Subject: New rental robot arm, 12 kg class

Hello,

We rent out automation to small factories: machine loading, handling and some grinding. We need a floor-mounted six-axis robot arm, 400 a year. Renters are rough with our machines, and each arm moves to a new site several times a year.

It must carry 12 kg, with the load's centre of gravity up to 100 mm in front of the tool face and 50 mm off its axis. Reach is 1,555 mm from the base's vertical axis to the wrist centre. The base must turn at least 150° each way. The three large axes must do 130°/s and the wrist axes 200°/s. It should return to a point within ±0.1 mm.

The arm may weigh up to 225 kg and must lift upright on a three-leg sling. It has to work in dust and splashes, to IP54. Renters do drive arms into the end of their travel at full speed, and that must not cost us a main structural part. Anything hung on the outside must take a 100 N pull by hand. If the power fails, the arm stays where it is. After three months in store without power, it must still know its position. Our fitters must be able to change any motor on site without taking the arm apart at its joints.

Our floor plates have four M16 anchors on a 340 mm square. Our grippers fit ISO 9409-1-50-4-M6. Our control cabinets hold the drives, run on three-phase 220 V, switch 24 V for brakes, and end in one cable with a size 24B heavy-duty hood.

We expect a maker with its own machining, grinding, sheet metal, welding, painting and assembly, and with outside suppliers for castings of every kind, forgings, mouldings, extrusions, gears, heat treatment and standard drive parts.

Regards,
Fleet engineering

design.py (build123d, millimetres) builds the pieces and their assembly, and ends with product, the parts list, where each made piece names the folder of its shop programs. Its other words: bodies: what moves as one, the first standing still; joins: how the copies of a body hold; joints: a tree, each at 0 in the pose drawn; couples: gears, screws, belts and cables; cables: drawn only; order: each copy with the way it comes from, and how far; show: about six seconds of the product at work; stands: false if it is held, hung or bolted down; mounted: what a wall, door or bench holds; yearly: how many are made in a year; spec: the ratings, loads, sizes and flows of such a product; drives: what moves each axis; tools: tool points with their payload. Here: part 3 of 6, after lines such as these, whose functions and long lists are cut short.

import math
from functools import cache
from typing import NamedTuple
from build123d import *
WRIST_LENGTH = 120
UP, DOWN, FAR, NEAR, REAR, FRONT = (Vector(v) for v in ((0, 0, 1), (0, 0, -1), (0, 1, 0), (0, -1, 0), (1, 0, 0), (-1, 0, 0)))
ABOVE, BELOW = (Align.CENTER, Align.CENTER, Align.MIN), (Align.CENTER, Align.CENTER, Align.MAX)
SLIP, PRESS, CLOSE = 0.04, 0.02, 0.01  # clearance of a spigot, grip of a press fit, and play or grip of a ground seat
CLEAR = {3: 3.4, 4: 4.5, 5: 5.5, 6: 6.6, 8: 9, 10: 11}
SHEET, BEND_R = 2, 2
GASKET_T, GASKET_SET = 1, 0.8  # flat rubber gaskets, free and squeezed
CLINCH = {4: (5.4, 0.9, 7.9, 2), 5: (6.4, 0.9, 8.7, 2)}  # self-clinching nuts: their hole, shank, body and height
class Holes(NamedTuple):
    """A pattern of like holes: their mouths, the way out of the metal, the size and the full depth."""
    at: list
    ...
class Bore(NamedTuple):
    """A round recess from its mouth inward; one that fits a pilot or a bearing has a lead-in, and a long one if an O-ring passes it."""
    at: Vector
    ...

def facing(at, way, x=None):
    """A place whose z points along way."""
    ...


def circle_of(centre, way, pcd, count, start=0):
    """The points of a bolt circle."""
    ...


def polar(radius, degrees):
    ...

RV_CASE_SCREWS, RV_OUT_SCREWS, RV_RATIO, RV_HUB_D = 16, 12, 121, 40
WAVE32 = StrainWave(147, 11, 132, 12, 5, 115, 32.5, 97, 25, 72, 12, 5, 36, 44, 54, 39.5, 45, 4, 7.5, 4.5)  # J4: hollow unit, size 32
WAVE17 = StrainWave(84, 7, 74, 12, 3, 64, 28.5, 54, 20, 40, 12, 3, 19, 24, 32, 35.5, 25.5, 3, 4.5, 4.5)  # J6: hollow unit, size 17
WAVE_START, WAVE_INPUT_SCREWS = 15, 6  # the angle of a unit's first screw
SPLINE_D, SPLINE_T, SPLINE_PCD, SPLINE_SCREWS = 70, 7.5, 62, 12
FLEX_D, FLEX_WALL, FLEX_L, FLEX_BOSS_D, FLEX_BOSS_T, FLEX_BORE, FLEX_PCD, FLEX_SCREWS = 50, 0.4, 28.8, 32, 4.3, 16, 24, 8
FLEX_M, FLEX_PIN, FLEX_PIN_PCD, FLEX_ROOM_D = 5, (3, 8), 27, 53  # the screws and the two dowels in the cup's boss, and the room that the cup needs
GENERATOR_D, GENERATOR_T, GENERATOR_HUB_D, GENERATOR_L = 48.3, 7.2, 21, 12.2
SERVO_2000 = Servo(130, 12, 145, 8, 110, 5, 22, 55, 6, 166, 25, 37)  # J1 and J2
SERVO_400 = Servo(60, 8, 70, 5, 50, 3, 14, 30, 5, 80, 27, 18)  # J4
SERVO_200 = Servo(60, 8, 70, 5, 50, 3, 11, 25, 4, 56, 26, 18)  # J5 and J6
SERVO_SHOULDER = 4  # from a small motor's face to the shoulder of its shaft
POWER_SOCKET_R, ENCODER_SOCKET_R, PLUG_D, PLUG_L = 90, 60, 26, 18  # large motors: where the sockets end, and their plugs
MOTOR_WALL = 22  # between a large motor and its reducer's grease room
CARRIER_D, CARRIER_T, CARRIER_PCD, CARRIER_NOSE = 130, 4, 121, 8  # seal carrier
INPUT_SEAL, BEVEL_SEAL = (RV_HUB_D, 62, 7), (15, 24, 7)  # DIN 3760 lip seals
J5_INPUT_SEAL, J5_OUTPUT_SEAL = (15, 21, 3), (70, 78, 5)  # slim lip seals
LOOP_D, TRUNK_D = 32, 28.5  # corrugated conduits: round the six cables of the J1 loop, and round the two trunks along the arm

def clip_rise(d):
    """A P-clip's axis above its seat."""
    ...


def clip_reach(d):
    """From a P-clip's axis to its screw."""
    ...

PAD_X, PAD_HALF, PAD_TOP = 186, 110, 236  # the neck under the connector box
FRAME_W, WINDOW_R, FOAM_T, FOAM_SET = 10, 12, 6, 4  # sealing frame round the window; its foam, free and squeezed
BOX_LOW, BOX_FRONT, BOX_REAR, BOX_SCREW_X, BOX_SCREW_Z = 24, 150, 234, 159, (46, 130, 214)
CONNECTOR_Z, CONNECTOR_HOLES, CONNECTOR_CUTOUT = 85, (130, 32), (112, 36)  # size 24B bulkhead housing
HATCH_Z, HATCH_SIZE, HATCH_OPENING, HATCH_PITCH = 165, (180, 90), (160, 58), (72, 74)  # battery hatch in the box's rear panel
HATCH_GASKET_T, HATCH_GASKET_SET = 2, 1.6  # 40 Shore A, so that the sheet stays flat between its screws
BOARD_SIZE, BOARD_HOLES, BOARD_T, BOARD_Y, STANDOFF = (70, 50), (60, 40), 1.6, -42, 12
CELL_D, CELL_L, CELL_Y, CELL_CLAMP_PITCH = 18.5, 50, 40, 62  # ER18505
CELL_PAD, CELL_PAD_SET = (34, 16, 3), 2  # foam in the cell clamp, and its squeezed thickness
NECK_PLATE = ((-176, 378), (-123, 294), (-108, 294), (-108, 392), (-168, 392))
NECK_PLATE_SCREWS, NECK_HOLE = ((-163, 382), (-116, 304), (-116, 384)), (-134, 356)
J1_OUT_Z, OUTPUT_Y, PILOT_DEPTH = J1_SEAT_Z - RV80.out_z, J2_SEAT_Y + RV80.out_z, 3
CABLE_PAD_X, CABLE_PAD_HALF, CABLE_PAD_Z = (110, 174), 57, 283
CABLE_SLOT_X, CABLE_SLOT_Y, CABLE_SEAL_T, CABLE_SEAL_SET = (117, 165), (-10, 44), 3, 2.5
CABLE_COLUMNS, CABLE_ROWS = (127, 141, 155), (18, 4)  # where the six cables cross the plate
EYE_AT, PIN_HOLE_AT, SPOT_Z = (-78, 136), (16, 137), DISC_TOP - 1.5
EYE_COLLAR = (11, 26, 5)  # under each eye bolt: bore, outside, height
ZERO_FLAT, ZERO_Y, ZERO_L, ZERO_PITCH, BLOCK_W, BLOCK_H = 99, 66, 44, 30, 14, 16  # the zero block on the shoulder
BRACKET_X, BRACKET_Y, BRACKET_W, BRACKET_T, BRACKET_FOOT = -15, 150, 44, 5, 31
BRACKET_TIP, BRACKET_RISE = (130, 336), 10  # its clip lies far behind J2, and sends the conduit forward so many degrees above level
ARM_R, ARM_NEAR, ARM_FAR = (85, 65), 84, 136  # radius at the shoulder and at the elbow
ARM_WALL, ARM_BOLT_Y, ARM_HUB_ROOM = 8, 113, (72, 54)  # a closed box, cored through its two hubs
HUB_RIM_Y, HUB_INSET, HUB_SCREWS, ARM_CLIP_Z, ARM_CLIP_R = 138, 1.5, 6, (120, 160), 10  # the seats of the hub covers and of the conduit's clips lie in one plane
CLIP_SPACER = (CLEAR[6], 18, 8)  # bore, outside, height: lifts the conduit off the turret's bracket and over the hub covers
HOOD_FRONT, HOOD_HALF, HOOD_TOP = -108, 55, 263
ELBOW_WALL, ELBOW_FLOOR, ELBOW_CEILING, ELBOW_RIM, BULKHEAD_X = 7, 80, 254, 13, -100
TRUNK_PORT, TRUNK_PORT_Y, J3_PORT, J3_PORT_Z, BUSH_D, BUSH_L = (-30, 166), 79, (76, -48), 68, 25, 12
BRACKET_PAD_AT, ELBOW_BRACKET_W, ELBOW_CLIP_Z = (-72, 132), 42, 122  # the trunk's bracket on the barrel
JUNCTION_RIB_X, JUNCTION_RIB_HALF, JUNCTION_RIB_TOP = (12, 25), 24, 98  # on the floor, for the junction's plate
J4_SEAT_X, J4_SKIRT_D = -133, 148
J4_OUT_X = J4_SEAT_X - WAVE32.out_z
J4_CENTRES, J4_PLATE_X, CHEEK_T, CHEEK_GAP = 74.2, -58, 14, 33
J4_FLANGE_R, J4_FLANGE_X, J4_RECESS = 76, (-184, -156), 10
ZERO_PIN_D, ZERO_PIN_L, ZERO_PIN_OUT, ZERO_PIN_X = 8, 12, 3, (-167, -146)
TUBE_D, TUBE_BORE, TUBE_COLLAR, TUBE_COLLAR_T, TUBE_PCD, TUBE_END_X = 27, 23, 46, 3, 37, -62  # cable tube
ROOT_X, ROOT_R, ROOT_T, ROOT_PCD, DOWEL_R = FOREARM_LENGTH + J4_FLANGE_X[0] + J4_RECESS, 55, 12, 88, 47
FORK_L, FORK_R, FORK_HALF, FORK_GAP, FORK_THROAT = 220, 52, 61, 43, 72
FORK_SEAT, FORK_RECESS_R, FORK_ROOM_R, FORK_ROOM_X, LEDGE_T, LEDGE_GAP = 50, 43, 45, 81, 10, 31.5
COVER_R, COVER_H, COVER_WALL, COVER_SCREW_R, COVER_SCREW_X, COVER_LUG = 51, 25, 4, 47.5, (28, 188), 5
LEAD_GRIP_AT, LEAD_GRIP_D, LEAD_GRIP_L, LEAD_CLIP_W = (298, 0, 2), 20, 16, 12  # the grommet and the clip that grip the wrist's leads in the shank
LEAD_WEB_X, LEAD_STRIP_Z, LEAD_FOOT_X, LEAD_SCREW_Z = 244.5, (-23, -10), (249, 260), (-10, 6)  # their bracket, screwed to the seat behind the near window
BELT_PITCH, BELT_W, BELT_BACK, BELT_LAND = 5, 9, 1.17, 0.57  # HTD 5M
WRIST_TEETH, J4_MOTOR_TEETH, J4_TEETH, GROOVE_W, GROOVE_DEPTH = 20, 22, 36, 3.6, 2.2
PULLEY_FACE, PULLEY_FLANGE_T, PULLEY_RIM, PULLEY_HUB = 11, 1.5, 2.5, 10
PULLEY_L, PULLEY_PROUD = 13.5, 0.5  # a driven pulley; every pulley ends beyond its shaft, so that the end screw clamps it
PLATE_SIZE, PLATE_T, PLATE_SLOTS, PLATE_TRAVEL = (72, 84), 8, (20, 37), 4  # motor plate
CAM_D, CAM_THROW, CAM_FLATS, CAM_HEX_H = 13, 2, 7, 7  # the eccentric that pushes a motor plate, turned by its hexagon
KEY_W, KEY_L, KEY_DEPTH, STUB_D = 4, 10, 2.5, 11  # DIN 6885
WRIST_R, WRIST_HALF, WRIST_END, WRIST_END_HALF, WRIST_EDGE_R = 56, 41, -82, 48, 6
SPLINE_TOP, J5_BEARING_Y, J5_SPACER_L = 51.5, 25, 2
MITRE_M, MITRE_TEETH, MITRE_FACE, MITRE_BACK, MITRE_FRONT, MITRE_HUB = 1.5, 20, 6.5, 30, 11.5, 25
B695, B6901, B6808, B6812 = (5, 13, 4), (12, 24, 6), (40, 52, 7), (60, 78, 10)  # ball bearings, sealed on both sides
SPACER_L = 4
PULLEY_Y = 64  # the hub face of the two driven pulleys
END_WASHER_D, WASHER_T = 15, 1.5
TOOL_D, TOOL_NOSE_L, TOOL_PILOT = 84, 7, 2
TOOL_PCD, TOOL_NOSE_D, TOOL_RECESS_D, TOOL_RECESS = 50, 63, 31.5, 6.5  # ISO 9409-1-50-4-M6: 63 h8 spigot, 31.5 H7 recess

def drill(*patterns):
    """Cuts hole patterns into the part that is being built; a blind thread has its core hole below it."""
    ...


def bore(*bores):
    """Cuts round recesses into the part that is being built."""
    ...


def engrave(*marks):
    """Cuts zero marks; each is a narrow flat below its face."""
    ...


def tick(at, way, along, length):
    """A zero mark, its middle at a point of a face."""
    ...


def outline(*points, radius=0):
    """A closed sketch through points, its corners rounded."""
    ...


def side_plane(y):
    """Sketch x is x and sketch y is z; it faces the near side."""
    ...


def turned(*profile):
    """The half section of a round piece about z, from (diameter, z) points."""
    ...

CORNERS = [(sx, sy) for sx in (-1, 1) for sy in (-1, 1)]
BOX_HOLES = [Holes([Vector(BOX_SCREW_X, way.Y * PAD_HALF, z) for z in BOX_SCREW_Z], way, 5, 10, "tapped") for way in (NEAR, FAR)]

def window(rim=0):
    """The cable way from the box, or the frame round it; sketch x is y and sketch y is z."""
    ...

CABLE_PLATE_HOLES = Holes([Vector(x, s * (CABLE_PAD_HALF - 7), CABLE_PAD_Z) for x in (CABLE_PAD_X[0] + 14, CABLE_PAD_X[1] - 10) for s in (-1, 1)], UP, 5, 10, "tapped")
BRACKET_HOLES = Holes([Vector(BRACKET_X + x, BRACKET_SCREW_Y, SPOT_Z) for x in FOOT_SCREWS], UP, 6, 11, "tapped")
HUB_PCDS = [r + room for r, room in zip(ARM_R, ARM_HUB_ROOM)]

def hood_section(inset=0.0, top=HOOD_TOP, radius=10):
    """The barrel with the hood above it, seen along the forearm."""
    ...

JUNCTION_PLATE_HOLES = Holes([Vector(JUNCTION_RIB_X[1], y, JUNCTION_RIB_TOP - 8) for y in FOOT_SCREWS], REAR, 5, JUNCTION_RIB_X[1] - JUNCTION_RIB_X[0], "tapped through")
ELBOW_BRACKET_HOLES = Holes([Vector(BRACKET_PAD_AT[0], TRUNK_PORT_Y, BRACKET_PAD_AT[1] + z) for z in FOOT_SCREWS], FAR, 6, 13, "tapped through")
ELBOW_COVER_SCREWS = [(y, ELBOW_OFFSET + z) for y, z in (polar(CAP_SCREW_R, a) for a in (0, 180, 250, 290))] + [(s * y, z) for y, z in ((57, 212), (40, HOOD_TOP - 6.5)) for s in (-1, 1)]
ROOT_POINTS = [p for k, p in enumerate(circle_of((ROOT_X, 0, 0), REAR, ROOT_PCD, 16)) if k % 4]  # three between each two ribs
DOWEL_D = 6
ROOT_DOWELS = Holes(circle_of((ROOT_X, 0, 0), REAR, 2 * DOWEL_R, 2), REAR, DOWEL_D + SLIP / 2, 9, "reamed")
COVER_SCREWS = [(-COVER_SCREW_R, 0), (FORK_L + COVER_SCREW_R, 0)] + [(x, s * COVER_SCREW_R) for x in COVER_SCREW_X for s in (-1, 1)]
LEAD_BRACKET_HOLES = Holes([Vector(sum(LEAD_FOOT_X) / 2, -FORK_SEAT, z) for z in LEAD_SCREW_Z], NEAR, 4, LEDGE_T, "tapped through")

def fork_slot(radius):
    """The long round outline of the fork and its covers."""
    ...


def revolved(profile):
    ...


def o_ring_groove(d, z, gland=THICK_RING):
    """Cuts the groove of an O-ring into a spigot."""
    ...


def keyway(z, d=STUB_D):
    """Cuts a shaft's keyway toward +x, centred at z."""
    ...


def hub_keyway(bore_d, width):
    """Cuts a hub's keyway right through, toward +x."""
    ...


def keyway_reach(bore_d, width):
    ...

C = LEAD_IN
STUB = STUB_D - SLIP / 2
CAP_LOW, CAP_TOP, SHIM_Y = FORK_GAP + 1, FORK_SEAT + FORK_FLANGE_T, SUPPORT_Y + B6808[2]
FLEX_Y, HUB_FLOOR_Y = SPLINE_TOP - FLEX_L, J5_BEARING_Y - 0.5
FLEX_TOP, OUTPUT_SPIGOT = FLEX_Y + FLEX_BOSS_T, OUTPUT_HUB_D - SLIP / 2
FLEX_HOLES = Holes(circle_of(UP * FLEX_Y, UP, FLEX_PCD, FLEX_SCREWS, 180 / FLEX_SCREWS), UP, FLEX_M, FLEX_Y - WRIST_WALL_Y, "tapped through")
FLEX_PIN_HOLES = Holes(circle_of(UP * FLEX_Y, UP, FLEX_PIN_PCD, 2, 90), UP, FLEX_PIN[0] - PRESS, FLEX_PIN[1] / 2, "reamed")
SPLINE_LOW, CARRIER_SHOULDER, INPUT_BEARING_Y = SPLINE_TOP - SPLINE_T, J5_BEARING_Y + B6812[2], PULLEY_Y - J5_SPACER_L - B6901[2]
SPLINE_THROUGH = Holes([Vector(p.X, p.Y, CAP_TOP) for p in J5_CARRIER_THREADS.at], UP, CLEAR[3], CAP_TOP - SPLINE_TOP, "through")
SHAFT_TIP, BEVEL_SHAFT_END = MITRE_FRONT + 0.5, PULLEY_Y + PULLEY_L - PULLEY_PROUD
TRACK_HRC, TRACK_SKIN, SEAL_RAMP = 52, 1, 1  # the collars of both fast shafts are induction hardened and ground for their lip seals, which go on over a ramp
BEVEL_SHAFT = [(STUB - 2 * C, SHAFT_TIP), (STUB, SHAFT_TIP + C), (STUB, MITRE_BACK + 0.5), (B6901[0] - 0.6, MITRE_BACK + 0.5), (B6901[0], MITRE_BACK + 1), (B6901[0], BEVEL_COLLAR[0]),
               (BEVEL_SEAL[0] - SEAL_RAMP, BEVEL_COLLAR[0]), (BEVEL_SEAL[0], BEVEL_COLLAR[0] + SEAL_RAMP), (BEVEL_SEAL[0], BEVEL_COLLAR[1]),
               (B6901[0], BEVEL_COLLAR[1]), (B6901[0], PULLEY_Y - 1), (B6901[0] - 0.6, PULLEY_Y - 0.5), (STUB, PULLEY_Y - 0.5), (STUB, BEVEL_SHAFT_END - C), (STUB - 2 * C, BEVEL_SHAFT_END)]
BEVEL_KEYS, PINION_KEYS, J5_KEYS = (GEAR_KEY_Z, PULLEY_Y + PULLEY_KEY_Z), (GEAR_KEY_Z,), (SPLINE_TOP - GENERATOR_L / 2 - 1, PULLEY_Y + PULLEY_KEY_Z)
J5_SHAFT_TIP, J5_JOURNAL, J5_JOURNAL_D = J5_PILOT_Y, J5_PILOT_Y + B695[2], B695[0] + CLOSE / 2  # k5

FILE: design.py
J5_SHAFT = [(J5_JOURNAL_D - 0.6, J5_SHAFT_TIP), (J5_JOURNAL_D, J5_SHAFT_TIP + 0.3), (J5_JOURNAL_D, J5_JOURNAL), (7, J5_JOURNAL), (7, J5_JOURNAL + 3), (STUB, J5_JOURNAL + 5), (STUB, SPLINE_TOP), (J5_INPUT_SEAL[0], SPLINE_TOP),
            (J5_INPUT_SEAL[0], INPUT_BEARING_Y - SEAL_RAMP), (J5_INPUT_SEAL[0] - SEAL_RAMP, INPUT_BEARING_Y), (B6901[0], INPUT_BEARING_Y), *BEVEL_SHAFT[-5:]]
# The pinion shaft is centred in the hollow input shaft of the J6 reducer and screwed to its end; the reducer's own bearings carry it.
PINION_FACE, PINION_FLANGE_D, PINION_FLANGE_T, PINION_SPIGOT = -WRIST_END - WAVE17.input_z, 31.5, 4, 3
PINION_SHAFT_END = PINION_FACE + PINION_SPIGOT
PINION_SHAFT = [*BEVEL_SHAFT[:5], (B6901[0], MITRE_BACK + SPACER_L), (16, MITRE_BACK + SPACER_L), (16, PINION_FACE - PINION_FLANGE_T), (PINION_FLANGE_D, PINION_FACE - PINION_FLANGE_T), (PINION_FLANGE_D, PINION_FACE),
                (WAVE17.bore_d - SLIP / 2, PINION_FACE), (WAVE17.bore_d - SLIP / 2, PINION_SHAFT_END - C), (WAVE17.bore_d - 2 * C, PINION_SHAFT_END)]
PINION_THROUGH = Holes(circle_of((0, 0, PINION_FACE - PINION_FLANGE_T), DOWN, WAVE17.input_pcd, WAVE_INPUT_SCREWS), DOWN, CLEAR[WAVE17.input_m], PINION_FLANGE_T, "through")
END_THREAD = 10


def end_hole(z, way):
    return Holes([Vector(0, 0, z)], way, 4, END_THREAD, "tapped")


def make_bevel_shaft():
    with BuildPart() as shaft:
        revolved([(0, SHAFT_TIP), *BEVEL_SHAFT, (0, BEVEL_SHAFT_END)])
        for z in BEVEL_KEYS:
            keyway(z)
        drill(end_hole(SHAFT_TIP, DOWN), end_hole(BEVEL_SHAFT_END, UP))
    return shaft.part


def make_pinion_shaft():
    with BuildPart() as shaft:
        revolved([(0, SHAFT_TIP), *PINION_SHAFT, (0, PINION_SHAFT_END)])
        for z in PINION_KEYS:
            keyway(z)
        drill(end_hole(SHAFT_TIP, DOWN), PINION_THROUGH)
    return shaft.part


def make_j5_input_shaft():
    with BuildPart() as shaft:
        revolved([(0, J5_SHAFT_TIP), *J5_SHAFT, (0, BEVEL_SHAFT_END)])
        for z in J5_KEYS:
            keyway(z)
        drill(end_hole(BEVEL_SHAFT_END, UP))
    return shaft.part


SHAFT_SPACER = (B6901[0] + 0.2, 15.5, SPACER_L)  # bore, outside, length; ground to set the backlash
J5_SPACER = (B6901[0] + 0.2, 14.8, J5_SPACER_L)


def plain_ring(inside, outside, length):
    with BuildPart() as ring:
        with BuildSketch():
            Circle(outside / 2)
            Circle(inside / 2, mode=Mode.SUBTRACT)
        extrude(amount=length)
    return ring.part


def make_shaft_spacer():
    return plain_ring(*SHAFT_SPACER)


def make_j5_spacer():
    return plain_ring(*J5_SPACER)


# z runs from the J6 reducer's output face toward the tool.
TOOL_L = WRIST_LENGTH + WRIST_END - WAVE17.out_z
TOOL_SHOULDER, TOOL_SPIGOT = TOOL_L - TOOL_NOSE_L, TOOL_NOSE_D - SLIP / 2
TOOL_OUTSIDE = [(TOOL_D - 2, -TOOL_PILOT), (TOOL_D, 1 - TOOL_PILOT), (TOOL_D, TOOL_SHOULDER - 1), (TOOL_D - 2, TOOL_SHOULDER), (TOOL_SPIGOT, TOOL_SHOULDER), (TOOL_SPIGOT, TOOL_L - C), (TOOL_SPIGOT - 2 * C, TOOL_L)]
TOOL_BORES = [Bore(Vector(0, 0, -TOOL_PILOT), DOWN, WAVE17.out_d, TOOL_PILOT, True), Bore(Vector(), DOWN, WAVE17.shaft_d + 3, 2), Bore(Vector(0, 0, TOOL_L), UP, TOOL_RECESS_D, TOOL_RECESS, True)]
TOOL_SINK, CLOCK_PIN = 6, (3, 8)  # the pin clocks the flange on the reducer's output
TOOL_SINKS = Holes([p for k, p in enumerate(circle_of((0, 0, TOOL_L), UP, WAVE17.out_pcd, WAVE17.out_n, WAVE_START)) if k % 3 != 1], UP, 6, TOOL_SINK)  # between the tool's threads
TOOL_THROUGH = Holes(TOOL_SINKS.at, UP, CLEAR[WAVE17.out_m], TOOL_L, "through")
TOOL_CLOCK_HOLE = Holes([FRONT * WAVE17.out_pcd / 2], DOWN, CLOCK_PIN[0] - PRESS, CLOCK_PIN[1] / 2, "reamed")
TOOL_TICK = tick(Vector(3 - TOOL_D / 2, 0, TOOL_SHOULDER), UP, REAR, 8)
TOOL_THREADS = Holes(circle_of((0, 0, TOOL_L), UP, TOOL_PCD, 4, 45), UP, 6, 8, "tapped")
TOOL_DOWEL = Holes([Vector(TOOL_PCD / 2, 0, TOOL_L)], UP, 6, 7, "reamed")


def make_tool_flange():
    with BuildPart() as flange:
        revolved([(0, -TOOL_PILOT), *TOOL_OUTSIDE, (0, TOOL_L)])
        bore(*TOOL_BORES)
        engrave(TOOL_TICK)
        drill(TOOL_SINKS, TOOL_THROUGH, TOOL_THREADS, TOOL_DOWEL, TOOL_CLOCK_HOLE)
    return flange.part


# z runs forward from the J4 reducer's output face.
FLANGE_BACK, FLANGE_FRONT = J4_OUT_X - J4_FLANGE_X[1], J4_OUT_X - J4_FLANGE_X[0]
FLANGE_FLOOR, FLANGE_SINK = FLANGE_FRONT - J4_RECESS, 5.5
FLANGE_OUTSIDE = [(2 * J4_FLANGE_R - 2, FLANGE_BACK), (2 * J4_FLANGE_R, FLANGE_BACK + 1), (2 * J4_FLANGE_R, FLANGE_FRONT - 7), (2 * J4_FLANGE_R - 8, FLANGE_FRONT)]
FLANGE_BORES = [Bore(Vector(0, 0, FLANGE_BACK), DOWN, WAVE32.out_d, -FLANGE_BACK, True), Bore(Vector(0, 0, 0), DOWN, WAVE32.shaft_d + 3, 3), Bore(Vector(0, 0, FLANGE_FRONT), UP, 2 * ROOT_R + 2, J4_RECESS, True),
                Bore(Vector(0, 0, FLANGE_FLOOR), UP, TUBE_D, FLANGE_FLOOR, True)]

FLANGE_SINKS = Holes(circle_of((0, 0, FLANGE_FLOOR), UP, WAVE32.out_pcd, WAVE32.out_n), UP, 9.5, FLANGE_SINK)
FLANGE_THROUGH = Holes(FLANGE_SINKS.at, UP, CLEAR[WAVE32.out_m], FLANGE_FLOOR, "through")
FLANGE_THREADS = Holes([Vector(p.Y, p.Z, FLANGE_FLOOR) for p in ROOT_POINTS], UP, 5, 11, "tapped")
FLANGE_DOWELS = Holes([Vector(p.Y, p.Z, FLANGE_FLOOR) for p in ROOT_DOWELS.at], UP, DOWEL_D - PRESS, 8, "reamed")
TUBE_THREADS = Holes(circle_of((0, 0, FLANGE_FLOOR), UP, TUBE_PCD, 3, 15), UP, 3, 9, "tapped")
FLANGE_PIN_HOLE = Holes([Vector(-J4_FLANGE_R, 0, J4_OUT_X - ZERO_PIN_X[0])], FRONT, ZERO_PIN_D - PRESS, ZERO_PIN_L - ZERO_PIN_OUT, "reamed")


def make_forearm_flange():
    with BuildPart() as flange:
        revolved([(0, FLANGE_BACK), *FLANGE_OUTSIDE, (0, FLANGE_FRONT)])
        bore(*FLANGE_BORES)
        drill(FLANGE_SINKS, FLANGE_THROUGH, FLANGE_THREADS, FLANGE_DOWELS, TUBE_THREADS, FLANGE_PIN_HOLE)
    return flange.part


TUBE_L = FLANGE_FLOOR + TUBE_END_X - J4_OUT_X
TUBE_SHANK = TUBE_D - 3 * SLIP
TUBE_OUTSIDE = [(TUBE_SHANK - 2 * C, -TUBE_L), (TUBE_SHANK, C - TUBE_L), (TUBE_SHANK, 0), (TUBE_COLLAR, 0), (TUBE_COLLAR, TUBE_COLLAR_T)]
TUBE_INSIDE = [(TUBE_BORE + 1, -TUBE_L), (TUBE_BORE, C - TUBE_L), (TUBE_BORE, 1), (TUBE_BORE + 4, TUBE_COLLAR_T)]
TUBE_THROUGH = Holes([Vector(p.X, p.Y, TUBE_COLLAR_T) for p in TUBE_THREADS.at], UP, CLEAR[3], TUBE_COLLAR_T, "through")


def make_cable_tube():
    with BuildPart() as tube:
        revolved(TUBE_OUTSIDE + TUBE_INSIDE[::-1])
        drill(TUBE_THROUGH)
    return tube.part


# z runs from the motor's face toward the reducer.
CARRIER_SPIGOT, CARRIER_GROOVE_Z = SERVO_2000.pilot_d - 3 * SLIP, 15
CARRIER_OUTSIDE = [(CARRIER_SPIGOT - 2 * C, CARRIER_NOSE), (CARRIER_SPIGOT, CARRIER_NOSE + C), (CARRIER_SPIGOT, MOTOR_WALL), (CARRIER_D, MOTOR_WALL), (CARRIER_D, MOTOR_WALL + CARRIER_T)]
CARRIER_INSIDE = [(INPUT_SEAL[1] + 2 * C, CARRIER_NOSE), (INPUT_SEAL[1], CARRIER_NOSE + C), (INPUT_SEAL[1], CARRIER_NOSE + INPUT_SEAL[2] + 1), (52, CARRIER_NOSE + INPUT_SEAL[2] + 1), (52, MOTOR_WALL + CARRIER_T)]
CARRIER_THROUGH = Holes(circle_of((0, 0, MOTOR_WALL + CARRIER_T), UP, CARRIER_PCD, 4), UP, CLEAR[4], CARRIER_T, "through")


def make_seal_carrier():
    with BuildPart() as carrier:
        revolved(CARRIER_OUTSIDE + CARRIER_INSIDE[::-1])
        o_ring_groove(SERVO_2000.pilot_d, CARRIER_GROOVE_Z)
        drill(CARRIER_THROUGH)
    return carrier.part


# ================================================================ belt drives
def pulley_d(teeth):
    return teeth * BELT_PITCH / math.pi - 2 * BELT_LAND


def pulley_flange_d(teeth):
    return round(pulley_d(teeth) + 2 * PULLEY_RIM)


def toothed(teeth):
    """A pulley's section, with round grooves."""
    with BuildSketch() as section:
        Circle(pulley_d(teeth) / 2)
        with PolarLocations(pulley_d(teeth) / 2 - GROOVE_DEPTH, teeth, 180 / teeth):
            SlotOverall(10, GROOVE_W, align=(Align.MIN, Align.CENTER), mode=Mode.SUBTRACT)
    return section.sketch


def keyed_pulley(teeth, bore_d, key, length):
    """z runs from the hub's face. One flange is turned on; the other is the end washer."""
    with BuildPart() as pulley:
        Cylinder((bore_d + PULLEY_HUB) / 2, length - PULLEY_FACE, align=ABOVE)
        with Locations((0, 0, length - PULLEY_FACE)):
            Cylinder(pulley_flange_d(teeth) / 2, PULLEY_FLANGE_T, align=BELOW)
        extrude(Plane.XY.offset(length - PULLEY_FACE) * toothed(teeth), amount=PULLEY_FACE)
        bore(Bore(Vector(), DOWN, bore_d, length, True))
        hub_keyway(bore_d, key)
    return pulley.part


# A motor's pulley reaches from the shoulder of its shaft to beyond its end.
WRIST_MOTOR_PULLEY_L, J4_MOTOR_PULLEY_L = PULLEY_Y + PULLEY_L - FORK_SEAT - SERVO_SHOULDER, SERVO_400.shaft_l + PULLEY_PROUD - SERVO_SHOULDER


def make_wrist_pulley():
    return keyed_pulley(WRIST_TEETH, STUB_D, KEY_W, PULLEY_L)


def make_wrist_motor_pulley():
    return keyed_pulley(WRIST_TEETH, SERVO_200.shaft_d, SERVO_200.key, WRIST_MOTOR_PULLEY_L)


def make_j4_motor_pulley():
    return keyed_pulley(J4_MOTOR_TEETH, SERVO_400.shaft_d, SERVO_400.key, J4_MOTOR_PULLEY_L)


# z runs to the rear from the end of the J4 reducer's input shaft.
HOLLOW_PILOT = Bore(Vector(0, 0, -3), DOWN, WAVE32.input_d, 3, True)
HOLLOW_HUB_D, HOLLOW_BORE, HOLLOW_FACE = WAVE32.input_d + 5, WAVE32.bore_d, PULLEY_FACE + 2  # its screws bear on the end of the toothed face
HOLLOW_L = J4_PLATE_X + PLATE_T - SERVO_400.shaft_l - PULLEY_PROUD + HOLLOW_FACE - (J4_SEAT_X + WAVE32.input_z)
HOLLOW_THROUGH = Holes(circle_of((0, 0, HOLLOW_L), UP, WAVE32.input_pcd, WAVE_INPUT_SCREWS), UP, CLEAR[WAVE32.input_m], HOLLOW_L, "through")


def make_hollow_pulley():
    with BuildPart() as pulley:
        flange = HOLLOW_L - HOLLOW_FACE
        revolved([(HOLLOW_BORE, -3), (HOLLOW_HUB_D, -3), (HOLLOW_HUB_D, flange - PULLEY_FLANGE_T), (pulley_flange_d(J4_TEETH), flange - PULLEY_FLANGE_T), (pulley_flange_d(J4_TEETH), flange), (HOLLOW_BORE, flange)])
        extrude(Plane.XY.offset(flange) * toothed(J4_TEETH), amount=HOLLOW_FACE)
        bore(HOLLOW_PILOT, Bore(Vector(0, 0, HOLLOW_L), UP, HOLLOW_BORE, HOLLOW_L))
        drill(HOLLOW_THROUGH)
    return pulley.part


def make_wrist_pulley_washer():
    return plain_ring(CLEAR[4], pulley_flange_d(WRIST_TEETH), WASHER_T)


def make_j4_pulley_washer():
    return plain_ring(CLEAR[4], pulley_flange_d(J4_MOTOR_TEETH), WASHER_T)


def make_end_washer():
    return plain_ring(CLEAR[4], END_WASHER_D, WASHER_T)


# z runs from the motor's face; the belt pulls toward -x on the wrist motors and toward +x on J4.
PLATE_BORE = Bore(Vector(0, 0, 0), DOWN, SERVO_200.pilot_d, PLATE_T, True)
PLATE_THREADS = Holes(circle_of((0, 0, 0), DOWN, SERVO_200.pcd, 4, 45), DOWN, 5, PLATE_T, "tapped through")
PLATE_SLOT_POINTS = [(sx * PLATE_SLOTS[0], sy * PLATE_SLOTS[1]) for sx, sy in CORNERS]
PLATE_R = 4


def make_motor_plate():
    with BuildPart() as plate:
        with BuildSketch():
            RectangleRounded(*PLATE_SIZE, PLATE_R)
            with Locations(*PLATE_SLOT_POINTS):
                SlotCenterToCenter(PLATE_TRAVEL, CLEAR[4], mode=Mode.SUBTRACT)
        extrude(amount=PLATE_T)
        bore(PLATE_BORE)
        drill(PLATE_THREADS)
    return plate.part


# z runs along the cam's screw; its disc lies toward +y.
CAM_H = PLATE_T + CAM_HEX_H
CAM_HOLE = Holes([UP * CAM_H], UP, CLEAR[4], CAM_H, "through")


def make_tension_cam():
    with BuildPart() as cam:
        with Locations((0, CAM_THROW, 0)):
            Cylinder(CAM_D / 2, PLATE_T, align=ABOVE)
        with BuildSketch(Plane.XY.offset(PLATE_T)):
            RegularPolygon(CAM_FLATS / 2, 6, major_radius=False)
        extrude(amount=CAM_HEX_H)
        drill(CAM_HOLE)
    return cam.part


# ================================================================ zero block
ZERO_SINKS = Holes([Vector(s * ZERO_PITCH / 2, 0, BLOCK_H) for s in (-1, 1)], UP, 8, 4)
ZERO_THROUGH = Holes(ZERO_SINKS.at, UP, CLEAR[4], BLOCK_H, "through")
ZERO_TICK = tick(UP * BLOCK_H, UP, FAR, BLOCK_W + 2)


def make_zero_block():
    with BuildPart() as block:
        Box(ZERO_L, BLOCK_W, BLOCK_H, align=ABOVE)
        engrave(ZERO_TICK)
        drill(ZERO_SINKS, ZERO_THROUGH)
    return block.part


# ================================================================ sheet pieces
def strip(points, thickness, radius=BEND_R):
    """The section of a sheet bent along its middle line."""
    with BuildSketch() as section:
        with BuildLine() as line:
            FilletPolyline(*points, radius=radius + thickness / 2)
        trace(line.line, line_width=thickness)
    return section.sketch


def holed(sketch, *holes):
    """A flat blank with round holes, given as (diameter, points)."""
    with BuildSketch() as blank:
        add(sketch)
        for d, points in holes:
            with Locations(*points):
                Circle(d / 2, mode=Mode.SUBTRACT)
    return blank.sketch


BOX_PLAY = 0.2  # each side, over the neck's milled faces
BOX_HALF, BOX_MID, BOX_H = PAD_HALF + BOX_PLAY + SHEET, (BOX_LOW + PAD_TOP) / 2, PAD_TOP - BOX_LOW
BOX_INSIDE = BOX_REAR - SHEET
CONNECTOR_POINTS = [(sy * CONNECTOR_HOLES[0] / 2, CONNECTOR_Z + sz * CONNECTOR_HOLES[1] / 2) for sy, sz in CORNERS]
HATCH_POINTS = [(k * HATCH_PITCH[0], HATCH_Z + s * HATCH_PITCH[1] / 2) for s in (-1, 1) for k in (-1, 0, 1)]
STANDOFF_POINTS = [(BOARD_Y + sy * BOARD_HOLES[0] / 2, HATCH_Z + sz * BOARD_HOLES[1] / 2) for sy, sz in CORNERS]
CELL_CLAMP_POINTS = [(CELL_Y + s * CELL_CLAMP_PITCH / 2, HATCH_Z) for s in (-1, 1)]
BOX_LIP_X, BOX_RELIEF = PAD_X + 3, 2


def on_centre_line(z, size, radius):
    """A rounded rectangle on the box's rear panel; sketch x is y and sketch y is z."""
    with BuildSketch() as sketch:
        with Locations((0, z)):
            RectangleRounded(*size, radius)
    return sketch.sketch


def panel_cutouts():
    """The openings for the connector and the battery hatch, and the holes of their clinch nuts."""
    with BuildSketch() as cutouts:
        add([on_centre_line(CONNECTOR_Z, CONNECTOR_CUTOUT, 2), on_centre_line(HATCH_Z, HATCH_OPENING, 4)])
        with Locations(*CONNECTOR_POINTS, *HATCH_POINTS):
            Circle(CLINCH[4][0] / 2)
    return cutouts.sketch


def make_connector_box():
    corner, mid = BEND_R + SHEET, SHEET / 2
    with BuildPart() as box:
        sides = strip([(BOX_FRONT, mid - BOX_HALF), (BOX_REAR - mid, mid - BOX_HALF), (BOX_REAR - mid, BOX_HALF - mid), (BOX_FRONT, BOX_HALF - mid)], SHEET)
        extrude(Plane.XY.offset(BOX_MID) * sides, amount=BOX_H / 2 - corner, both=True)
        lips = strip([(BOX_LIP_X, BOX_LOW + mid), (BOX_REAR - mid, BOX_LOW + mid), (BOX_REAR - mid, PAD_TOP - mid), (BOX_LIP_X, PAD_TOP - mid)], SHEET)
        extrude(side_plane(0) * lips, amount=BOX_HALF - corner, both=True)
        with Locations(*[(BOX_FRONT, s * (BOX_HALF - mid), BOX_MID) for s in (-1, 1)]):  # the sides close the corners
            Box(BOX_REAR - corner - BOX_RELIEF - BOX_FRONT, SHEET, BOX_H, align=(Align.MIN, Align.CENTER, Align.CENTER))
        extrude(Plane.YZ.offset(BOX_INSIDE) * panel_cutouts(), amount=SHEET, dir=REAR, mode=Mode.SUBTRACT)
        drill(*[Holes([p + h.way * (BOX_PLAY + SHEET) for p in h.at], h.way, CLEAR[5], SHEET) for h in BOX_HOLES])
    return box.part


CELL_CLAMP_W, CELL_CLAMP_T, CELL_CLAMP_EAR = 16, 1, 7
CELL_CLAMP_HALF, CELL_CLAMP_H = CELL_D + 0.5, CELL_D + CELL_PAD_SET
CELL_CLAMP_SIDE = [(CELL_CLAMP_HALF + CELL_CLAMP_T / 2, CELL_CLAMP_H + CELL_CLAMP_T / 2), (CELL_CLAMP_HALF + CELL_CLAMP_T / 2, CELL_CLAMP_T / 2), (CELL_CLAMP_PITCH / 2 + CELL_CLAMP_EAR, CELL_CLAMP_T / 2)]
CELL_CLAMP_LINE = [(-x, z) for x, z in CELL_CLAMP_SIDE[::-1]] + CELL_CLAMP_SIDE
CELL_TAB_L, CELL_TAB_HALF, CELL_TAB_Y = 8, CELL_CLAMP_HALF - CELL_CLAMP_T, (CELL_L + CELL_CLAMP_T) / 2 + 0.5  # the tabs over the cells' ends
CELL_TAB_LINE = [(s * CELL_TAB_Y, CELL_CLAMP_H + z) for s, z in ((-1, -CELL_TAB_L), (-1, CELL_CLAMP_T / 2), (1, CELL_CLAMP_T / 2), (1, -CELL_TAB_L))]


def make_cell_clamp():
    with BuildPart() as clamp:
        extrude(side_plane(0) * strip(CELL_CLAMP_LINE, CELL_CLAMP_T, CELL_CLAMP_T), amount=CELL_CLAMP_W / 2, both=True)
        extrude(Plane.YZ * strip(CELL_TAB_LINE, CELL_CLAMP_T, CELL_CLAMP_T), amount=CELL_TAB_HALF, both=True)
        drill(Holes([Vector(s * CELL_CLAMP_PITCH / 2, 0, CELL_CLAMP_T) for s in (-1, 1)], UP, CLEAR[4], CELL_CLAMP_T))
    return clamp.part


BRACKET_ROOT, BRACKET_KNEE, BRACKET_END = SPOT_Z + 2 * BRACKET_T, SPOT_Z + 22, BRACKET_TIP[0] + 14
BRACKET_BLADE = [(BRACKET_X + BRACKET_W / 2, BRACKET_ROOT), (BRACKET_X + BRACKET_W / 2, BRACKET_KNEE), (BRACKET_END, BRACKET_TIP[1] - 8), (BRACKET_END, BRACKET_TIP[1] + 32), (BRACKET_END - 30, BRACKET_TIP[1] + 32),
                 (BRACKET_X - BRACKET_W / 2, BRACKET_KNEE + 30), (BRACKET_X - BRACKET_W / 2, BRACKET_ROOT)]
BRACKET_CLIP = facing(Vector(BRACKET_TIP[0], BRACKET_Y + BRACKET_T + CLIP_SPACER[2], BRACKET_TIP[1]), FAR) * Rot(0, 0, BRACKET_RISE - 90)
BRACKET_CLIP_HOLE = Holes([(BRACKET_CLIP * Pos(clip_reach(TRUNK_D), 0, -CLIP_SPACER[2])).position], FAR, 6, BRACKET_T, "tapped through")
BRACKET_THROUGH = Holes([p + UP * BRACKET_T for p in BRACKET_HOLES.at], UP, CLEAR[6], BRACKET_T, "through")


def make_harness_bracket():
    mid = BRACKET_T / 2
    with BuildPart() as bracket:
        foot = strip([(BRACKET_Y + BRACKET_FOOT, SPOT_Z + mid), (BRACKET_Y + mid, SPOT_Z + mid), (BRACKET_Y + mid, SPOT_Z + 3 * BRACKET_T)], BRACKET_T, BRACKET_T)
        extrude(Plane.YZ.offset(BRACKET_X) * foot, amount=BRACKET_W / 2, both=True)
        extrude(side_plane(BRACKET_Y) * outline(*BRACKET_BLADE), amount=BRACKET_T, dir=FAR)
        drill(BRACKET_THROUGH, BRACKET_CLIP_HOLE)
    return bracket.part


def make_clip_spacer():
    return plain_ring(*CLIP_SPACER)


TRUNK_Y = HUB_RIM_Y + CLIP_SPACER[2] + clip_rise(TRUNK_D)
ELBOW_CLIP = facing(Vector(TRUNK_PORT[0] - clip_rise(TRUNK_D), TRUNK_Y, ELBOW_CLIP_Z), REAR, NEAR)
ELBOW_BRACKET_LINE = [(BRACKET_PAD_AT[0] - 12, TRUNK_PORT_Y + BRACKET_T / 2), (ELBOW_CLIP.position.X - BRACKET_T / 2, TRUNK_PORT_Y + BRACKET_T / 2), (ELBOW_CLIP.position.X - BRACKET_T / 2, TRUNK_Y + 8)]
ELBOW_BRACKET_THROUGH = Holes([p + FAR * BRACKET_T for p in ELBOW_BRACKET_HOLES.at], FAR, CLEAR[6], BRACKET_T, "through")
ELBOW_CLIP_HOLE = Holes([(ELBOW_CLIP * Pos(clip_reach(TRUNK_D), 0, 0)).position], REAR, 6, BRACKET_T, "tapped through")


def make_elbow_bracket():
    with BuildPart() as bracket:
        extrude(Plane.XY.offset(BRACKET_PAD_AT[1]) * strip(ELBOW_BRACKET_LINE, BRACKET_T, BRACKET_T), amount=ELBOW_BRACKET_W / 2, both=True)
        drill(ELBOW_BRACKET_THROUGH, ELBOW_CLIP_HOLE)
    return bracket.part


# The lead bracket's foot lies on the near seat; its web passes through the window, and its leg reaches into the shank
LEAD_CLIP = facing(Vector(LEAD_GRIP_AT) + NEAR * clip_rise(LEAD_GRIP_D), FAR, DOWN)
LEAD_CLIP_HOLE = Holes([(LEAD_CLIP * Pos(clip_reach(LEAD_GRIP_D), 0, 0)).position], FAR, CLINCH[5][0], SHEET, "through")
LEAD_LEG_Y, LEAD_PAD_X = LEAD_CLIP.position.Y - SHEET / 2, (LEAD_GRIP_AT[0] - LEAD_GRIP_L / 2, LEAD_GRIP_AT[0] + LEAD_GRIP_L / 2)
LEAD_BRACKET_LINE = [(LEAD_FOOT_X[0], -FORK_SEAT - SHEET / 2), (LEAD_WEB_X, -FORK_SEAT - SHEET / 2), (LEAD_WEB_X, LEAD_LEG_Y), (LEAD_PAD_X[0], LEAD_LEG_Y)]
LEAD_FOOT = [(LEAD_FOOT_X[0], LEAD_STRIP_Z[0]), (LEAD_FOOT_X[1] - 5, LEAD_STRIP_Z[0]), (LEAD_FOOT_X[1], LEAD_STRIP_Z[1] - 3), (LEAD_FOOT_X[1], LEAD_SCREW_Z[1] + 5), (LEAD_FOOT_X[0], LEAD_SCREW_Z[1] + 5)]
LEAD_PAD = [(LEAD_PAD_X[k], z) for k, z in ((0, LEAD_STRIP_Z[0]), (1, LEAD_STRIP_Z[0]), (1, LEAD_GRIP_AT[2] + 4), (0, LEAD_GRIP_AT[2] + 4))]


def make_lead_bracket():
    with BuildPart() as bracket:
        extrude(Plane.XY.offset(LEAD_STRIP_Z[0]) * strip(LEAD_BRACKET_LINE, SHEET), amount=LEAD_STRIP_Z[1] - LEAD_STRIP_Z[0], dir=UP)
        extrude(side_plane(-FORK_SEAT) * holed(outline(*LEAD_FOOT), (CLEAR[4], [(p.X, p.Z) for p in LEAD_BRACKET_HOLES.at])), amount=SHEET, dir=NEAR)
        extrude(side_plane(LEAD_CLIP.position.Y) * outline(*LEAD_PAD), amount=SHEET, dir=NEAR)
        drill(LEAD_CLIP_HOLE)
    return bracket.part


JUNCTION_SIZE, JUNCTION_Z, JUNCTION_PITCH, JUNCTION_WINDOW = (94, 44, 20), 122, 84, (72, 28)
JUNCTION_GRID, LEAD_BUSH_D, LEAD_BUSH_L, LEAD_BUSH_Z = (18, 21, 5, 2), 20, 8, 158  # its plugs; the grommet that grips the wrist's leads
JUNCTION_POINTS = [(s * JUNCTION_PITCH / 2, JUNCTION_Z) for s in (-1, 1)]


def make_junction_plate():
    """Sketch x is y and sketch y is z."""
    side = [(JUNCTION_RIB_HALF - 2, ELBOW_FLOOR + 2), (50, 106), (50, 146), (14, LEAD_BUSH_Z + 15)]
    blank = holed(outline(*side, *[(-y, z) for y, z in side[::-1]], radius=4), (CLEAR[5], [(p.Y, p.Z) for p in JUNCTION_PLATE_HOLES.at]), (CLEAR[4], JUNCTION_POINTS), (LEAD_BUSH_D, [(0, LEAD_BUSH_Z)]))
    return flat_piece(blank, SHEET, on_centre_line(JUNCTION_Z, JUNCTION_WINDOW, 4))


LOOP_CABLES = ((12, 9, 9), (6, 9, 6))  # the two rows in the cable plate, from the axis outward
CABLE_GRIP = 0.5
CABLE_PLATE_POINTS = [(p.X, p.Y) for p in CABLE_PLATE_HOLES.at]
CABLE_PLATE_CORNERS, CABLE_PLATE_R = [(CABLE_PAD_X[k], s * CABLE_PAD_HALF) for k, s in ((0, -1), (1, -1), (1, 1), (0, 1))], 5
CABLE_SEAL_HOLES = [(CLEAR[5], CABLE_PLATE_POINTS)] + [(d - CABLE_GRIP, [(x, y)]) for row, y in zip(LOOP_CABLES, CABLE_ROWS) for d, x in zip(row, CABLE_COLUMNS)]


def cable_plate_blank():
    with BuildSketch() as blank:
        add(holed(outline(*CABLE_PLATE_CORNERS, radius=CABLE_PLATE_R), (CLEAR[5], CABLE_PLATE_POINTS)))
        with Locations((sum(CABLE_SLOT_X) / 2, sum(CABLE_ROWS) / 2 + 1)):
            RectangleRounded(CABLE_SLOT_X[1] - CABLE_SLOT_X[0], 32, 5, mode=Mode.SUBTRACT)
    return blank.sketch


def cable_seal_blank():
    return holed(outline(*CABLE_PLATE_CORNERS, radius=CABLE_PLATE_R), *CABLE_SEAL_HOLES)


def neck_plate_blank():
    return holed(outline(*NECK_PLATE, radius=4), (CLEAR[4], NECK_PLATE_SCREWS), (BUSH_D, [NECK_HOLE]))


def hub_blank(k):
    """The outline and the screw holes of a hub's cover on the lower arm."""
    with BuildSketch() as blank:
        Circle(ARM_R[k] - HUB_INSET)
        with PolarLocations(HUB_PCDS[k] / 2, HUB_SCREWS):
            Circle(CLEAR[4] / 2, mode=Mode.SUBTRACT)
    return blank.sketch


def hatch_blank():
    return holed(on_centre_line(HATCH_Z, HATCH_SIZE, 8), (CLEAR[4], HATCH_POINTS))


def flat_piece(blank, thickness, *openings):
    """A piece cut from sheet, lying on z = 0."""
    with BuildPart() as piece:
        extrude(blank, amount=thickness, dir=UP)
        for opening in openings:
            extrude(opening, amount=thickness, dir=UP, mode=Mode.SUBTRACT)
    return piece.part


def make_cable_plate():
    return flat_piece(cable_plate_blank(), SHEET)


def make_neck_plate():
    return flat_piece(neck_plate_blank(), SHEET)


def make_j2_hub_cover():
    return flat_piece(hub_blank(0), SHEET)


def make_j3_hub_cover():
    return flat_piece(hub_blank(1), SHEET)


def make_eye_bolt_collar():
    return plain_ring(*EYE_COLLAR)


def make_battery_hatch():
    """The board and the cell clamp stand on flush studs, so that no hole leads outside."""
    return flat_piece(holed(hatch_blank(), (3, STANDOFF_POINTS), (4, CELL_CLAMP_POINTS)), SHEET)


# ================================================================ gaskets and pads, drawn at their free thickness
def make_cable_seal():
    return flat_piece(cable_seal_blank(), CABLE_SEAL_T)


def make_box_gasket():
    return flat_piece(window(FRAME_W), FOAM_T, window())


def make_hatch_gasket():
    return flat_piece(hatch_blank(), HATCH_GASKET_T, on_centre_line(HATCH_Z, HATCH_OPENING, 4))


def make_j2_hub_gasket():
    return flat_piece(holed(hub_blank(0), (2 * ARM_HUB_ROOM[0], [(0, 0)])), GASKET_T)


def make_j3_hub_gasket():
    return flat_piece(holed(hub_blank(1), (2 * ARM_HUB_ROOM[1], [(0, 0)])), GASKET_T)


def make_elbow_gasket():
    return flat_piece(holed(hood_section(0.5), (CLEAR[4], ELBOW_COVER_SCREWS)), GASKET_T, hood_section(ELBOW_RIM + 0.5, HOOD_TOP - ELBOW_RIM))


def make_forearm_gasket():
    """It passes inside the screws, which stand in open notches."""
    with BuildSketch() as blank:
        add(fork_slot(COVER_R))
        for x, y in COVER_SCREWS:
            outward = math.degrees(math.atan2(y, x - min(max(x, 0), FORK_L)))
            with Locations(Pos(x, y) * Rot(0, 0, outward) * Pos(-CLEAR[4] / 2, 0)):
                SlotOverall(20, CLEAR[4], align=(Align.MIN, Align.CENTER), mode=Mode.SUBTRACT)
    return flat_piece(blank.sketch, GASKET_T, fork_slot(FORK_RECESS_R - 1))


def make_cell_pad():
    with BuildPart() as pad:
        with BuildSketch():
            RectangleRounded(*CELL_PAD[:2], 2)
        extrude(amount=CELL_PAD[2])
    return pad.part


# ================================================================ board
BOARD_HOLE_D = 3.2
BOARD_POINTS = [(sx * BOARD_HOLES[0] / 2, sy * BOARD_HOLES[1] / 2) for sx, sy in CORNERS]


def make_battery_board():
    with BuildPart() as board:
        with BuildSketch():
            Rectangle(*BOARD_SIZE)
            with Locations(*BOARD_POINTS):
                Circle(BOARD_HOLE_D / 2, mode=Mode.SUBTRACT)
        extrude(amount=BOARD_T)
    return board.part


# ================================================================ bought units, drawn to their outside sizes
RUNNING = 0.9  # between the parts of a unit that turn in each other


def rv_output_holes(rv):
    return Holes(circle_of((0, 0, rv.out_z), UP, rv.out_pcd, RV_OUT_SCREWS), UP, rv.out_m, 2 * rv.out_m)


def make_cycloidal_case(rv):
    """z runs from the flange's seat toward the output."""
    top = rv.out_z - PILOT_DEPTH - 1
    with BuildPart() as case:
        revolved([(rv.out_d + RUNNING, -rv.pilot_l), (rv.body_d - 2, -rv.pilot_l), (rv.body_d - SLIP, 1 - rv.pilot_l), (rv.body_d - SLIP, 0), (rv.flange_d, 0), (rv.flange_d, rv.flange_t), (rv.body_d - 1, rv.flange_t),
                  (rv.body_d - 1, top - 1), (rv.body_d - 3, top), (rv.out_d + RUNNING, top)])
        o_ring_groove(rv.body_d, -rv.pilot_l / 2)
        drill(Holes(circle_of((0, 0, rv.flange_t), UP, rv.case_pcd, RV_CASE_SCREWS, 180 / RV_CASE_SCREWS), UP, CLEAR[rv.case_m], rv.flange_t))
    return case.part


def make_cycloidal_output(rv):
    with BuildPart() as output:
        revolved([(RV_HUB_D + RUNNING, 1 - rv.pilot_l), (rv.out_d - SLIP, 1 - rv.pilot_l), (rv.out_d - SLIP, rv.out_z - 1), (rv.out_d - 2, rv.out_z), (RV_HUB_D + RUNNING, rv.out_z)])
        drill(rv_output_holes(rv))
    return output.part


DRAW_BOLT_Z = SERVO_2000.shaft_l + 18


def make_cycloidal_input(reach):
    """z runs from the motor's face."""
    m = SERVO_2000
    with BuildPart() as gear:
        revolved([(m.shaft_d, CARRIER_NOSE - 1), (RV_HUB_D - 3, CARRIER_NOSE - 1), (RV_HUB_D, CARRIER_NOSE + 1), (RV_HUB_D, reach + 4), (24, reach + 8), (24, reach + 28), (11, reach + 28), (11, DRAW_BOLT_Z), (CLEAR[6], DRAW_BOLT_Z),
                  (CLEAR[6], m.shaft_l), (m.shaft_d, m.shaft_l)])
        Box(keyway_reach(m.shaft_d, m.key), m.key, m.shaft_l, align=(Align.MIN, Align.CENTER, Align.MIN), mode=Mode.SUBTRACT)
    return gear.part


def wave_output_holes(w):
    return Holes(circle_of((0, 0, w.out_z), UP, w.out_pcd, w.out_n, WAVE_START if w is WAVE17 else 0), UP, w.out_m, w.out_thread)


def wave_input_holes(w):
    return Holes(circle_of((0, 0, -w.input_z), DOWN, w.input_pcd, WAVE_INPUT_SCREWS), DOWN, w.input_m, w.input_thread)


def make_wave_housing(w):
    """z runs from the flange's seat toward the output."""
    body, inside = w.body_d - SLIP, w.shaft_d + RUNNING
    with BuildPart() as housing:
        revolved([(inside, -w.pilot_l), (body - 1.5, -w.pilot_l), (body, 2 - w.pilot_l), (body, 0), (w.flange_d, 0), (w.flange_d, w.flange_t), (w.body_d, w.flange_t), (w.body_d, w.out_z - 3 - C), (w.body_d - 1, w.out_z - 3),
                  (w.out_d + RUNNING, w.out_z - 3), (w.out_d + RUNNING, 11), (inside, 11)])
        drill(Holes(circle_of((0, 0, w.flange_t), UP, w.case_pcd, w.case_n, WAVE_START), UP, CLEAR[w.case_m], w.flange_t))
    return housing.part


def make_wave_output(w):
    with BuildPart() as output:
        revolved([(w.shaft_d + RUNNING, 11.4), (w.out_d - SLIP / 2, 11.4), (w.out_d - SLIP / 2, w.out_z - C), (w.out_d - 1, w.out_z), (w.shaft_d + RUNNING, w.out_z)])
        drill(wave_output_holes(w))
        if w is WAVE17:
            drill(Holes([TOOL_CLOCK_HOLE.at[0] + UP * w.out_z], UP, CLOCK_PIN[0] + SLIP / 2, CLOCK_PIN[1] / 2 + 1))
    return output.part


def make_wave_input(w):
    with BuildPart() as shaft:
        revolved([(w.bore_d, -w.input_z), (w.input_d - SLIP / 2, -w.input_z), (w.input_d - SLIP / 2, -w.pilot_l - 0.4), (w.shaft_d, -w.pilot_l - 0.4), (w.shaft_d, w.out_z + 1), (w.bore_d, w.out_z + 1)])
        drill(wave_input_holes(w))
    return shaft.part


# The three parts of the J5 component set; z runs outward along J5, from the wrist centre.
GENERATOR_THREADS = [Holes([Vector(*polar(GENERATOR_HUB_D / 2, a), SPLINE_TOP - (GENERATOR_L + GENERATOR_T) / 2)], Vector(*polar(1, a)), 3, GENERATOR_HUB_D / 2 - 4) for a in (135, 225)]

def make_circular_spline():
    with BuildPart() as spline:
        revolved([(FLEX_D + RUNNING, SPLINE_LOW), (SPLINE_D - CLOSE, SPLINE_LOW), (SPLINE_D - CLOSE, SPLINE_TOP), (FLEX_D + RUNNING, SPLINE_TOP)])
        drill(SPLINE_THROUGH._replace(depth=CAP_TOP - SPLINE_LOW))
    return spline.part


def make_flexspline():
    bottom, inside = FLEX_TOP - FLEX_WALL, FLEX_D - 2 * FLEX_WALL
    with BuildPart() as cup:
        revolved([(FLEX_BORE, FLEX_Y), (FLEX_BOSS_D - CLOSE, FLEX_Y), (FLEX_BOSS_D - CLOSE, bottom), (FLEX_D, bottom), (FLEX_D, SPLINE_TOP), (inside, SPLINE_TOP), (inside, FLEX_TOP), (FLEX_BORE, FLEX_TOP)])
        drill(*[Holes([p + UP * FLEX_BOSS_T for p in h.at], UP, d, FLEX_BOSS_T) for h, d in ((FLEX_HOLES, CLEAR[FLEX_M]), (FLEX_PIN_HOLES, FLEX_PIN[0] + CLOSE))])
    return cup.part


def make_wave_generator():
    with BuildPart() as generator:
        revolved([(STUB_D, SPLINE_TOP - GENERATOR_L), (GENERATOR_HUB_D, SPLINE_TOP - GENERATOR_L), (GENERATOR_HUB_D, SPLINE_TOP - GENERATOR_T), (GENERATOR_D, SPLINE_TOP - GENERATOR_T), (GENERATOR_D, SPLINE_TOP), (STUB_D, SPLINE_TOP)])
        hub_keyway(STUB_D, KEY_W)
        drill(*GENERATOR_THREADS)
    return generator.part


def key_on(d, width, z, length):
    """Adds the key that a bought shaft comes with, toward +x: DIN 6885, h9 in a JS9 keyway, so that its flanks bear."""
    with BuildSketch(Plane.YZ) as key:
        with Locations((0, z)):
            SlotOverall(length, width, rotation=90)
    extrude(key.sketch, amount=keyway_reach(d, width) - 0.3)


def large(m):
    return m.frame > 100


def servo_bolts(m):
    return circle_of((0, 0, -m.flange_t), DOWN, m.pcd, 4, 45)


def power_socket_z(m):
    return -m.body_l + (22 if large(m) else 24)


def encoder_socket_z(m):
    return -m.body_l - m.brake_l - m.encoder_l / 2


TIE_BOLT_R, LARGE_BRAKE_R, LARGE_ENCODER_R = 56, 52, 40


def make_servo_stator(m):
    """z runs from the flange's face along the shaft; the sockets look toward +x."""
    groove, body = 1.1 * m.screw_m + (3 if large(m) else 0), m.frame - (6 if large(m) else 0)
    with BuildPart() as case:
        with BuildSketch():
            RectangleRounded(m.frame, m.frame, m.frame / 16)
            Circle(m.frame * 0.65, mode=Mode.INTERSECT)
        extrude(amount=-m.flange_t)
        with BuildSketch():
            RectangleRounded(body, body, body / 6)
            with PolarLocations(m.pcd / 2 - groove, 4, 45):
                SlotOverall(60, 2 * groove, align=(Align.MIN, Align.CENTER), mode=Mode.SUBTRACT)
        extrude(amount=-m.body_l)
        with Locations((0, 0, 0)):
            Cylinder(m.pilot_d / 2, m.pilot_l, align=ABOVE)
        with Locations(facing((0, 0, power_socket_z(m)), REAR)):
            if large(m):
                Box(38, 38, m.frame / 2 + 12, align=ABOVE)
                Cylinder(15, POWER_SOCKET_R, align=ABOVE)
            else:
                Box(18, 16, m.frame / 2 + 2, align=ABOVE)
        if large(m):  # the heads of the tie bolts
            with Locations((0, 0, -m.body_l)):
                with PolarLocations(TIE_BOLT_R, 4, 45):
                    Cylinder(3.5, 3, align=BELOW)
        drill(Holes(servo_bolts(m), DOWN, CLEAR[m.screw_m], m.flange_t))
        shaft = m.shaft_d + 3 + RUNNING
        revolve(turned((0, 10), (shaft, 10), (shaft, -m.flange_t - 6), (0.55 * m.frame, -m.flange_t - 6), (0.55 * m.frame, -m.body_l + 8), (shaft, -m.body_l + 8), (shaft, -m.body_l), (0, -m.body_l)), axis=Axis.Z, mode=Mode.SUBTRACT)
    return case.part


def rotor_thread(m):
    return Holes([Vector(0, 0, m.shaft_l)], UP, *((6, 16) if large(m) else (4, END_THREAD)))


def make_servo_rotor(m):
    shaft, core, shoulder, end = m.shaft_d + 3, 0.55 * m.frame - RUNNING, m.pilot_l + 1 if large(m) else SERVO_SHOULDER, encoder_socket_z(m)
    d, tip = m.shaft_d - SLIP / 2, rotor_thread(m).at[0].Z
    with BuildPart() as rotor:
        revolved([(0, tip), (d - 1, tip), (d, tip - C), (d, shoulder), (shaft, shoulder), (shaft, -m.flange_t - 6.5), (core, -m.flange_t - 6.5), (core, -m.body_l + 8.5), (shaft, -m.body_l + 8.5), (shaft, end), (0, end)])
        key_on(m.shaft_d, m.key, (shoulder + tip) / 2, 0.7 * (tip - shoulder))
        drill(rotor_thread(m))
    return rotor.part


def make_servo_brake(m):
    with BuildPart() as brake:
        with BuildSketch(Plane.XY.offset(-m.body_l)):
            Circle(LARGE_BRAKE_R if large(m) else 29)
            Circle((m.shaft_d + 3 + RUNNING) / 2, mode=Mode.SUBTRACT)
        extrude(amount=-m.brake_l)
        if large(m):
            chamfer(brake.edges().group_by(Axis.Z)[0].sort_by(SortBy.LENGTH)[-1], 5)
            with Locations(facing((0, 0, -m.body_l - m.brake_l / 2 + 2), REAR)):  # the cover of its terminals
                Box(34, m.brake_l - 4, LARGE_BRAKE_R + 14, align=ABOVE)
            with Locations((0, 0, -m.body_l)):
                Cylinder((m.shaft_d + 3 + RUNNING) / 2, m.brake_l, align=BELOW, mode=Mode.SUBTRACT)
    return brake.part


def make_servo_encoder(m):
    top = -m.body_l - m.brake_l
    with BuildPart() as cap:
        with Locations((0, 0, top)):
            Cylinder(LARGE_ENCODER_R if large(m) else 27, m.encoder_l, align=BELOW)
        fillet(cap.edges().group_by(Axis.Z)[0], 3)
        with Locations(facing((0, 0, encoder_socket_z(m)), REAR)):
            if large(m):
                Box(42, m.encoder_l - 2, ENCODER_SOCKET_R - 4, align=ABOVE)
                Cylinder(15, ENCODER_SOCKET_R, align=ABOVE)
            else:
                Box(18, 14, m.frame / 2 + 2, align=ABOVE)
        with Locations((0, 0, top)):
            Cylinder((m.shaft_d + 3 + RUNNING) / 2, m.encoder_l / 2 + 1, align=BELOW, mode=Mode.SUBTRACT)
        if large(m):  # the cap's screws stand in notches
            with Locations((0, 0, top - m.encoder_l + 8)):
                with PolarLocations(LARGE_ENCODER_R - 2, 4, 45):
                    Cylinder(4.5, 9, align=BELOW, mode=Mode.SUBTRACT)
                with PolarLocations(LARGE_ENCODER_R - 3, 4, 45):
                    Cylinder(2.75, 3, align=BELOW)
    return cap.part


SMALL_PLUG = (18, 12, 8)


def make_servo_plug(m):
    """The keyed plug on a motor's socket."""
    with BuildPart() as plug:
        if large(m):
            Cylinder(PLUG_D / 2, PLUG_L, align=ABOVE)
        else:
            Box(*SMALL_PLUG, align=ABOVE)
        chamfer(plug.edges().group_by(Axis.Z)[-1], 1)
    return plug.part


def belt_run(teeth, centres):
    """A belt's pitch line round two pulleys: their radii, the slant of its straight runs, and the lengths of half the first wrap, a run and half the second wrap."""
    r0, r1 = [count * BELT_PITCH / math.tau for count in teeth]
    slant = math.asin((r1 - r0) / centres)
    return r0, r1, slant, (r0 * (math.pi / 2 - slant), centres * math.cos(slant), r1 * (math.pi / 2 + slant))


def belt_teeth(teeth, centres):
    return round(2 * sum(belt_run(teeth, centres)[3]) / BELT_PITCH)
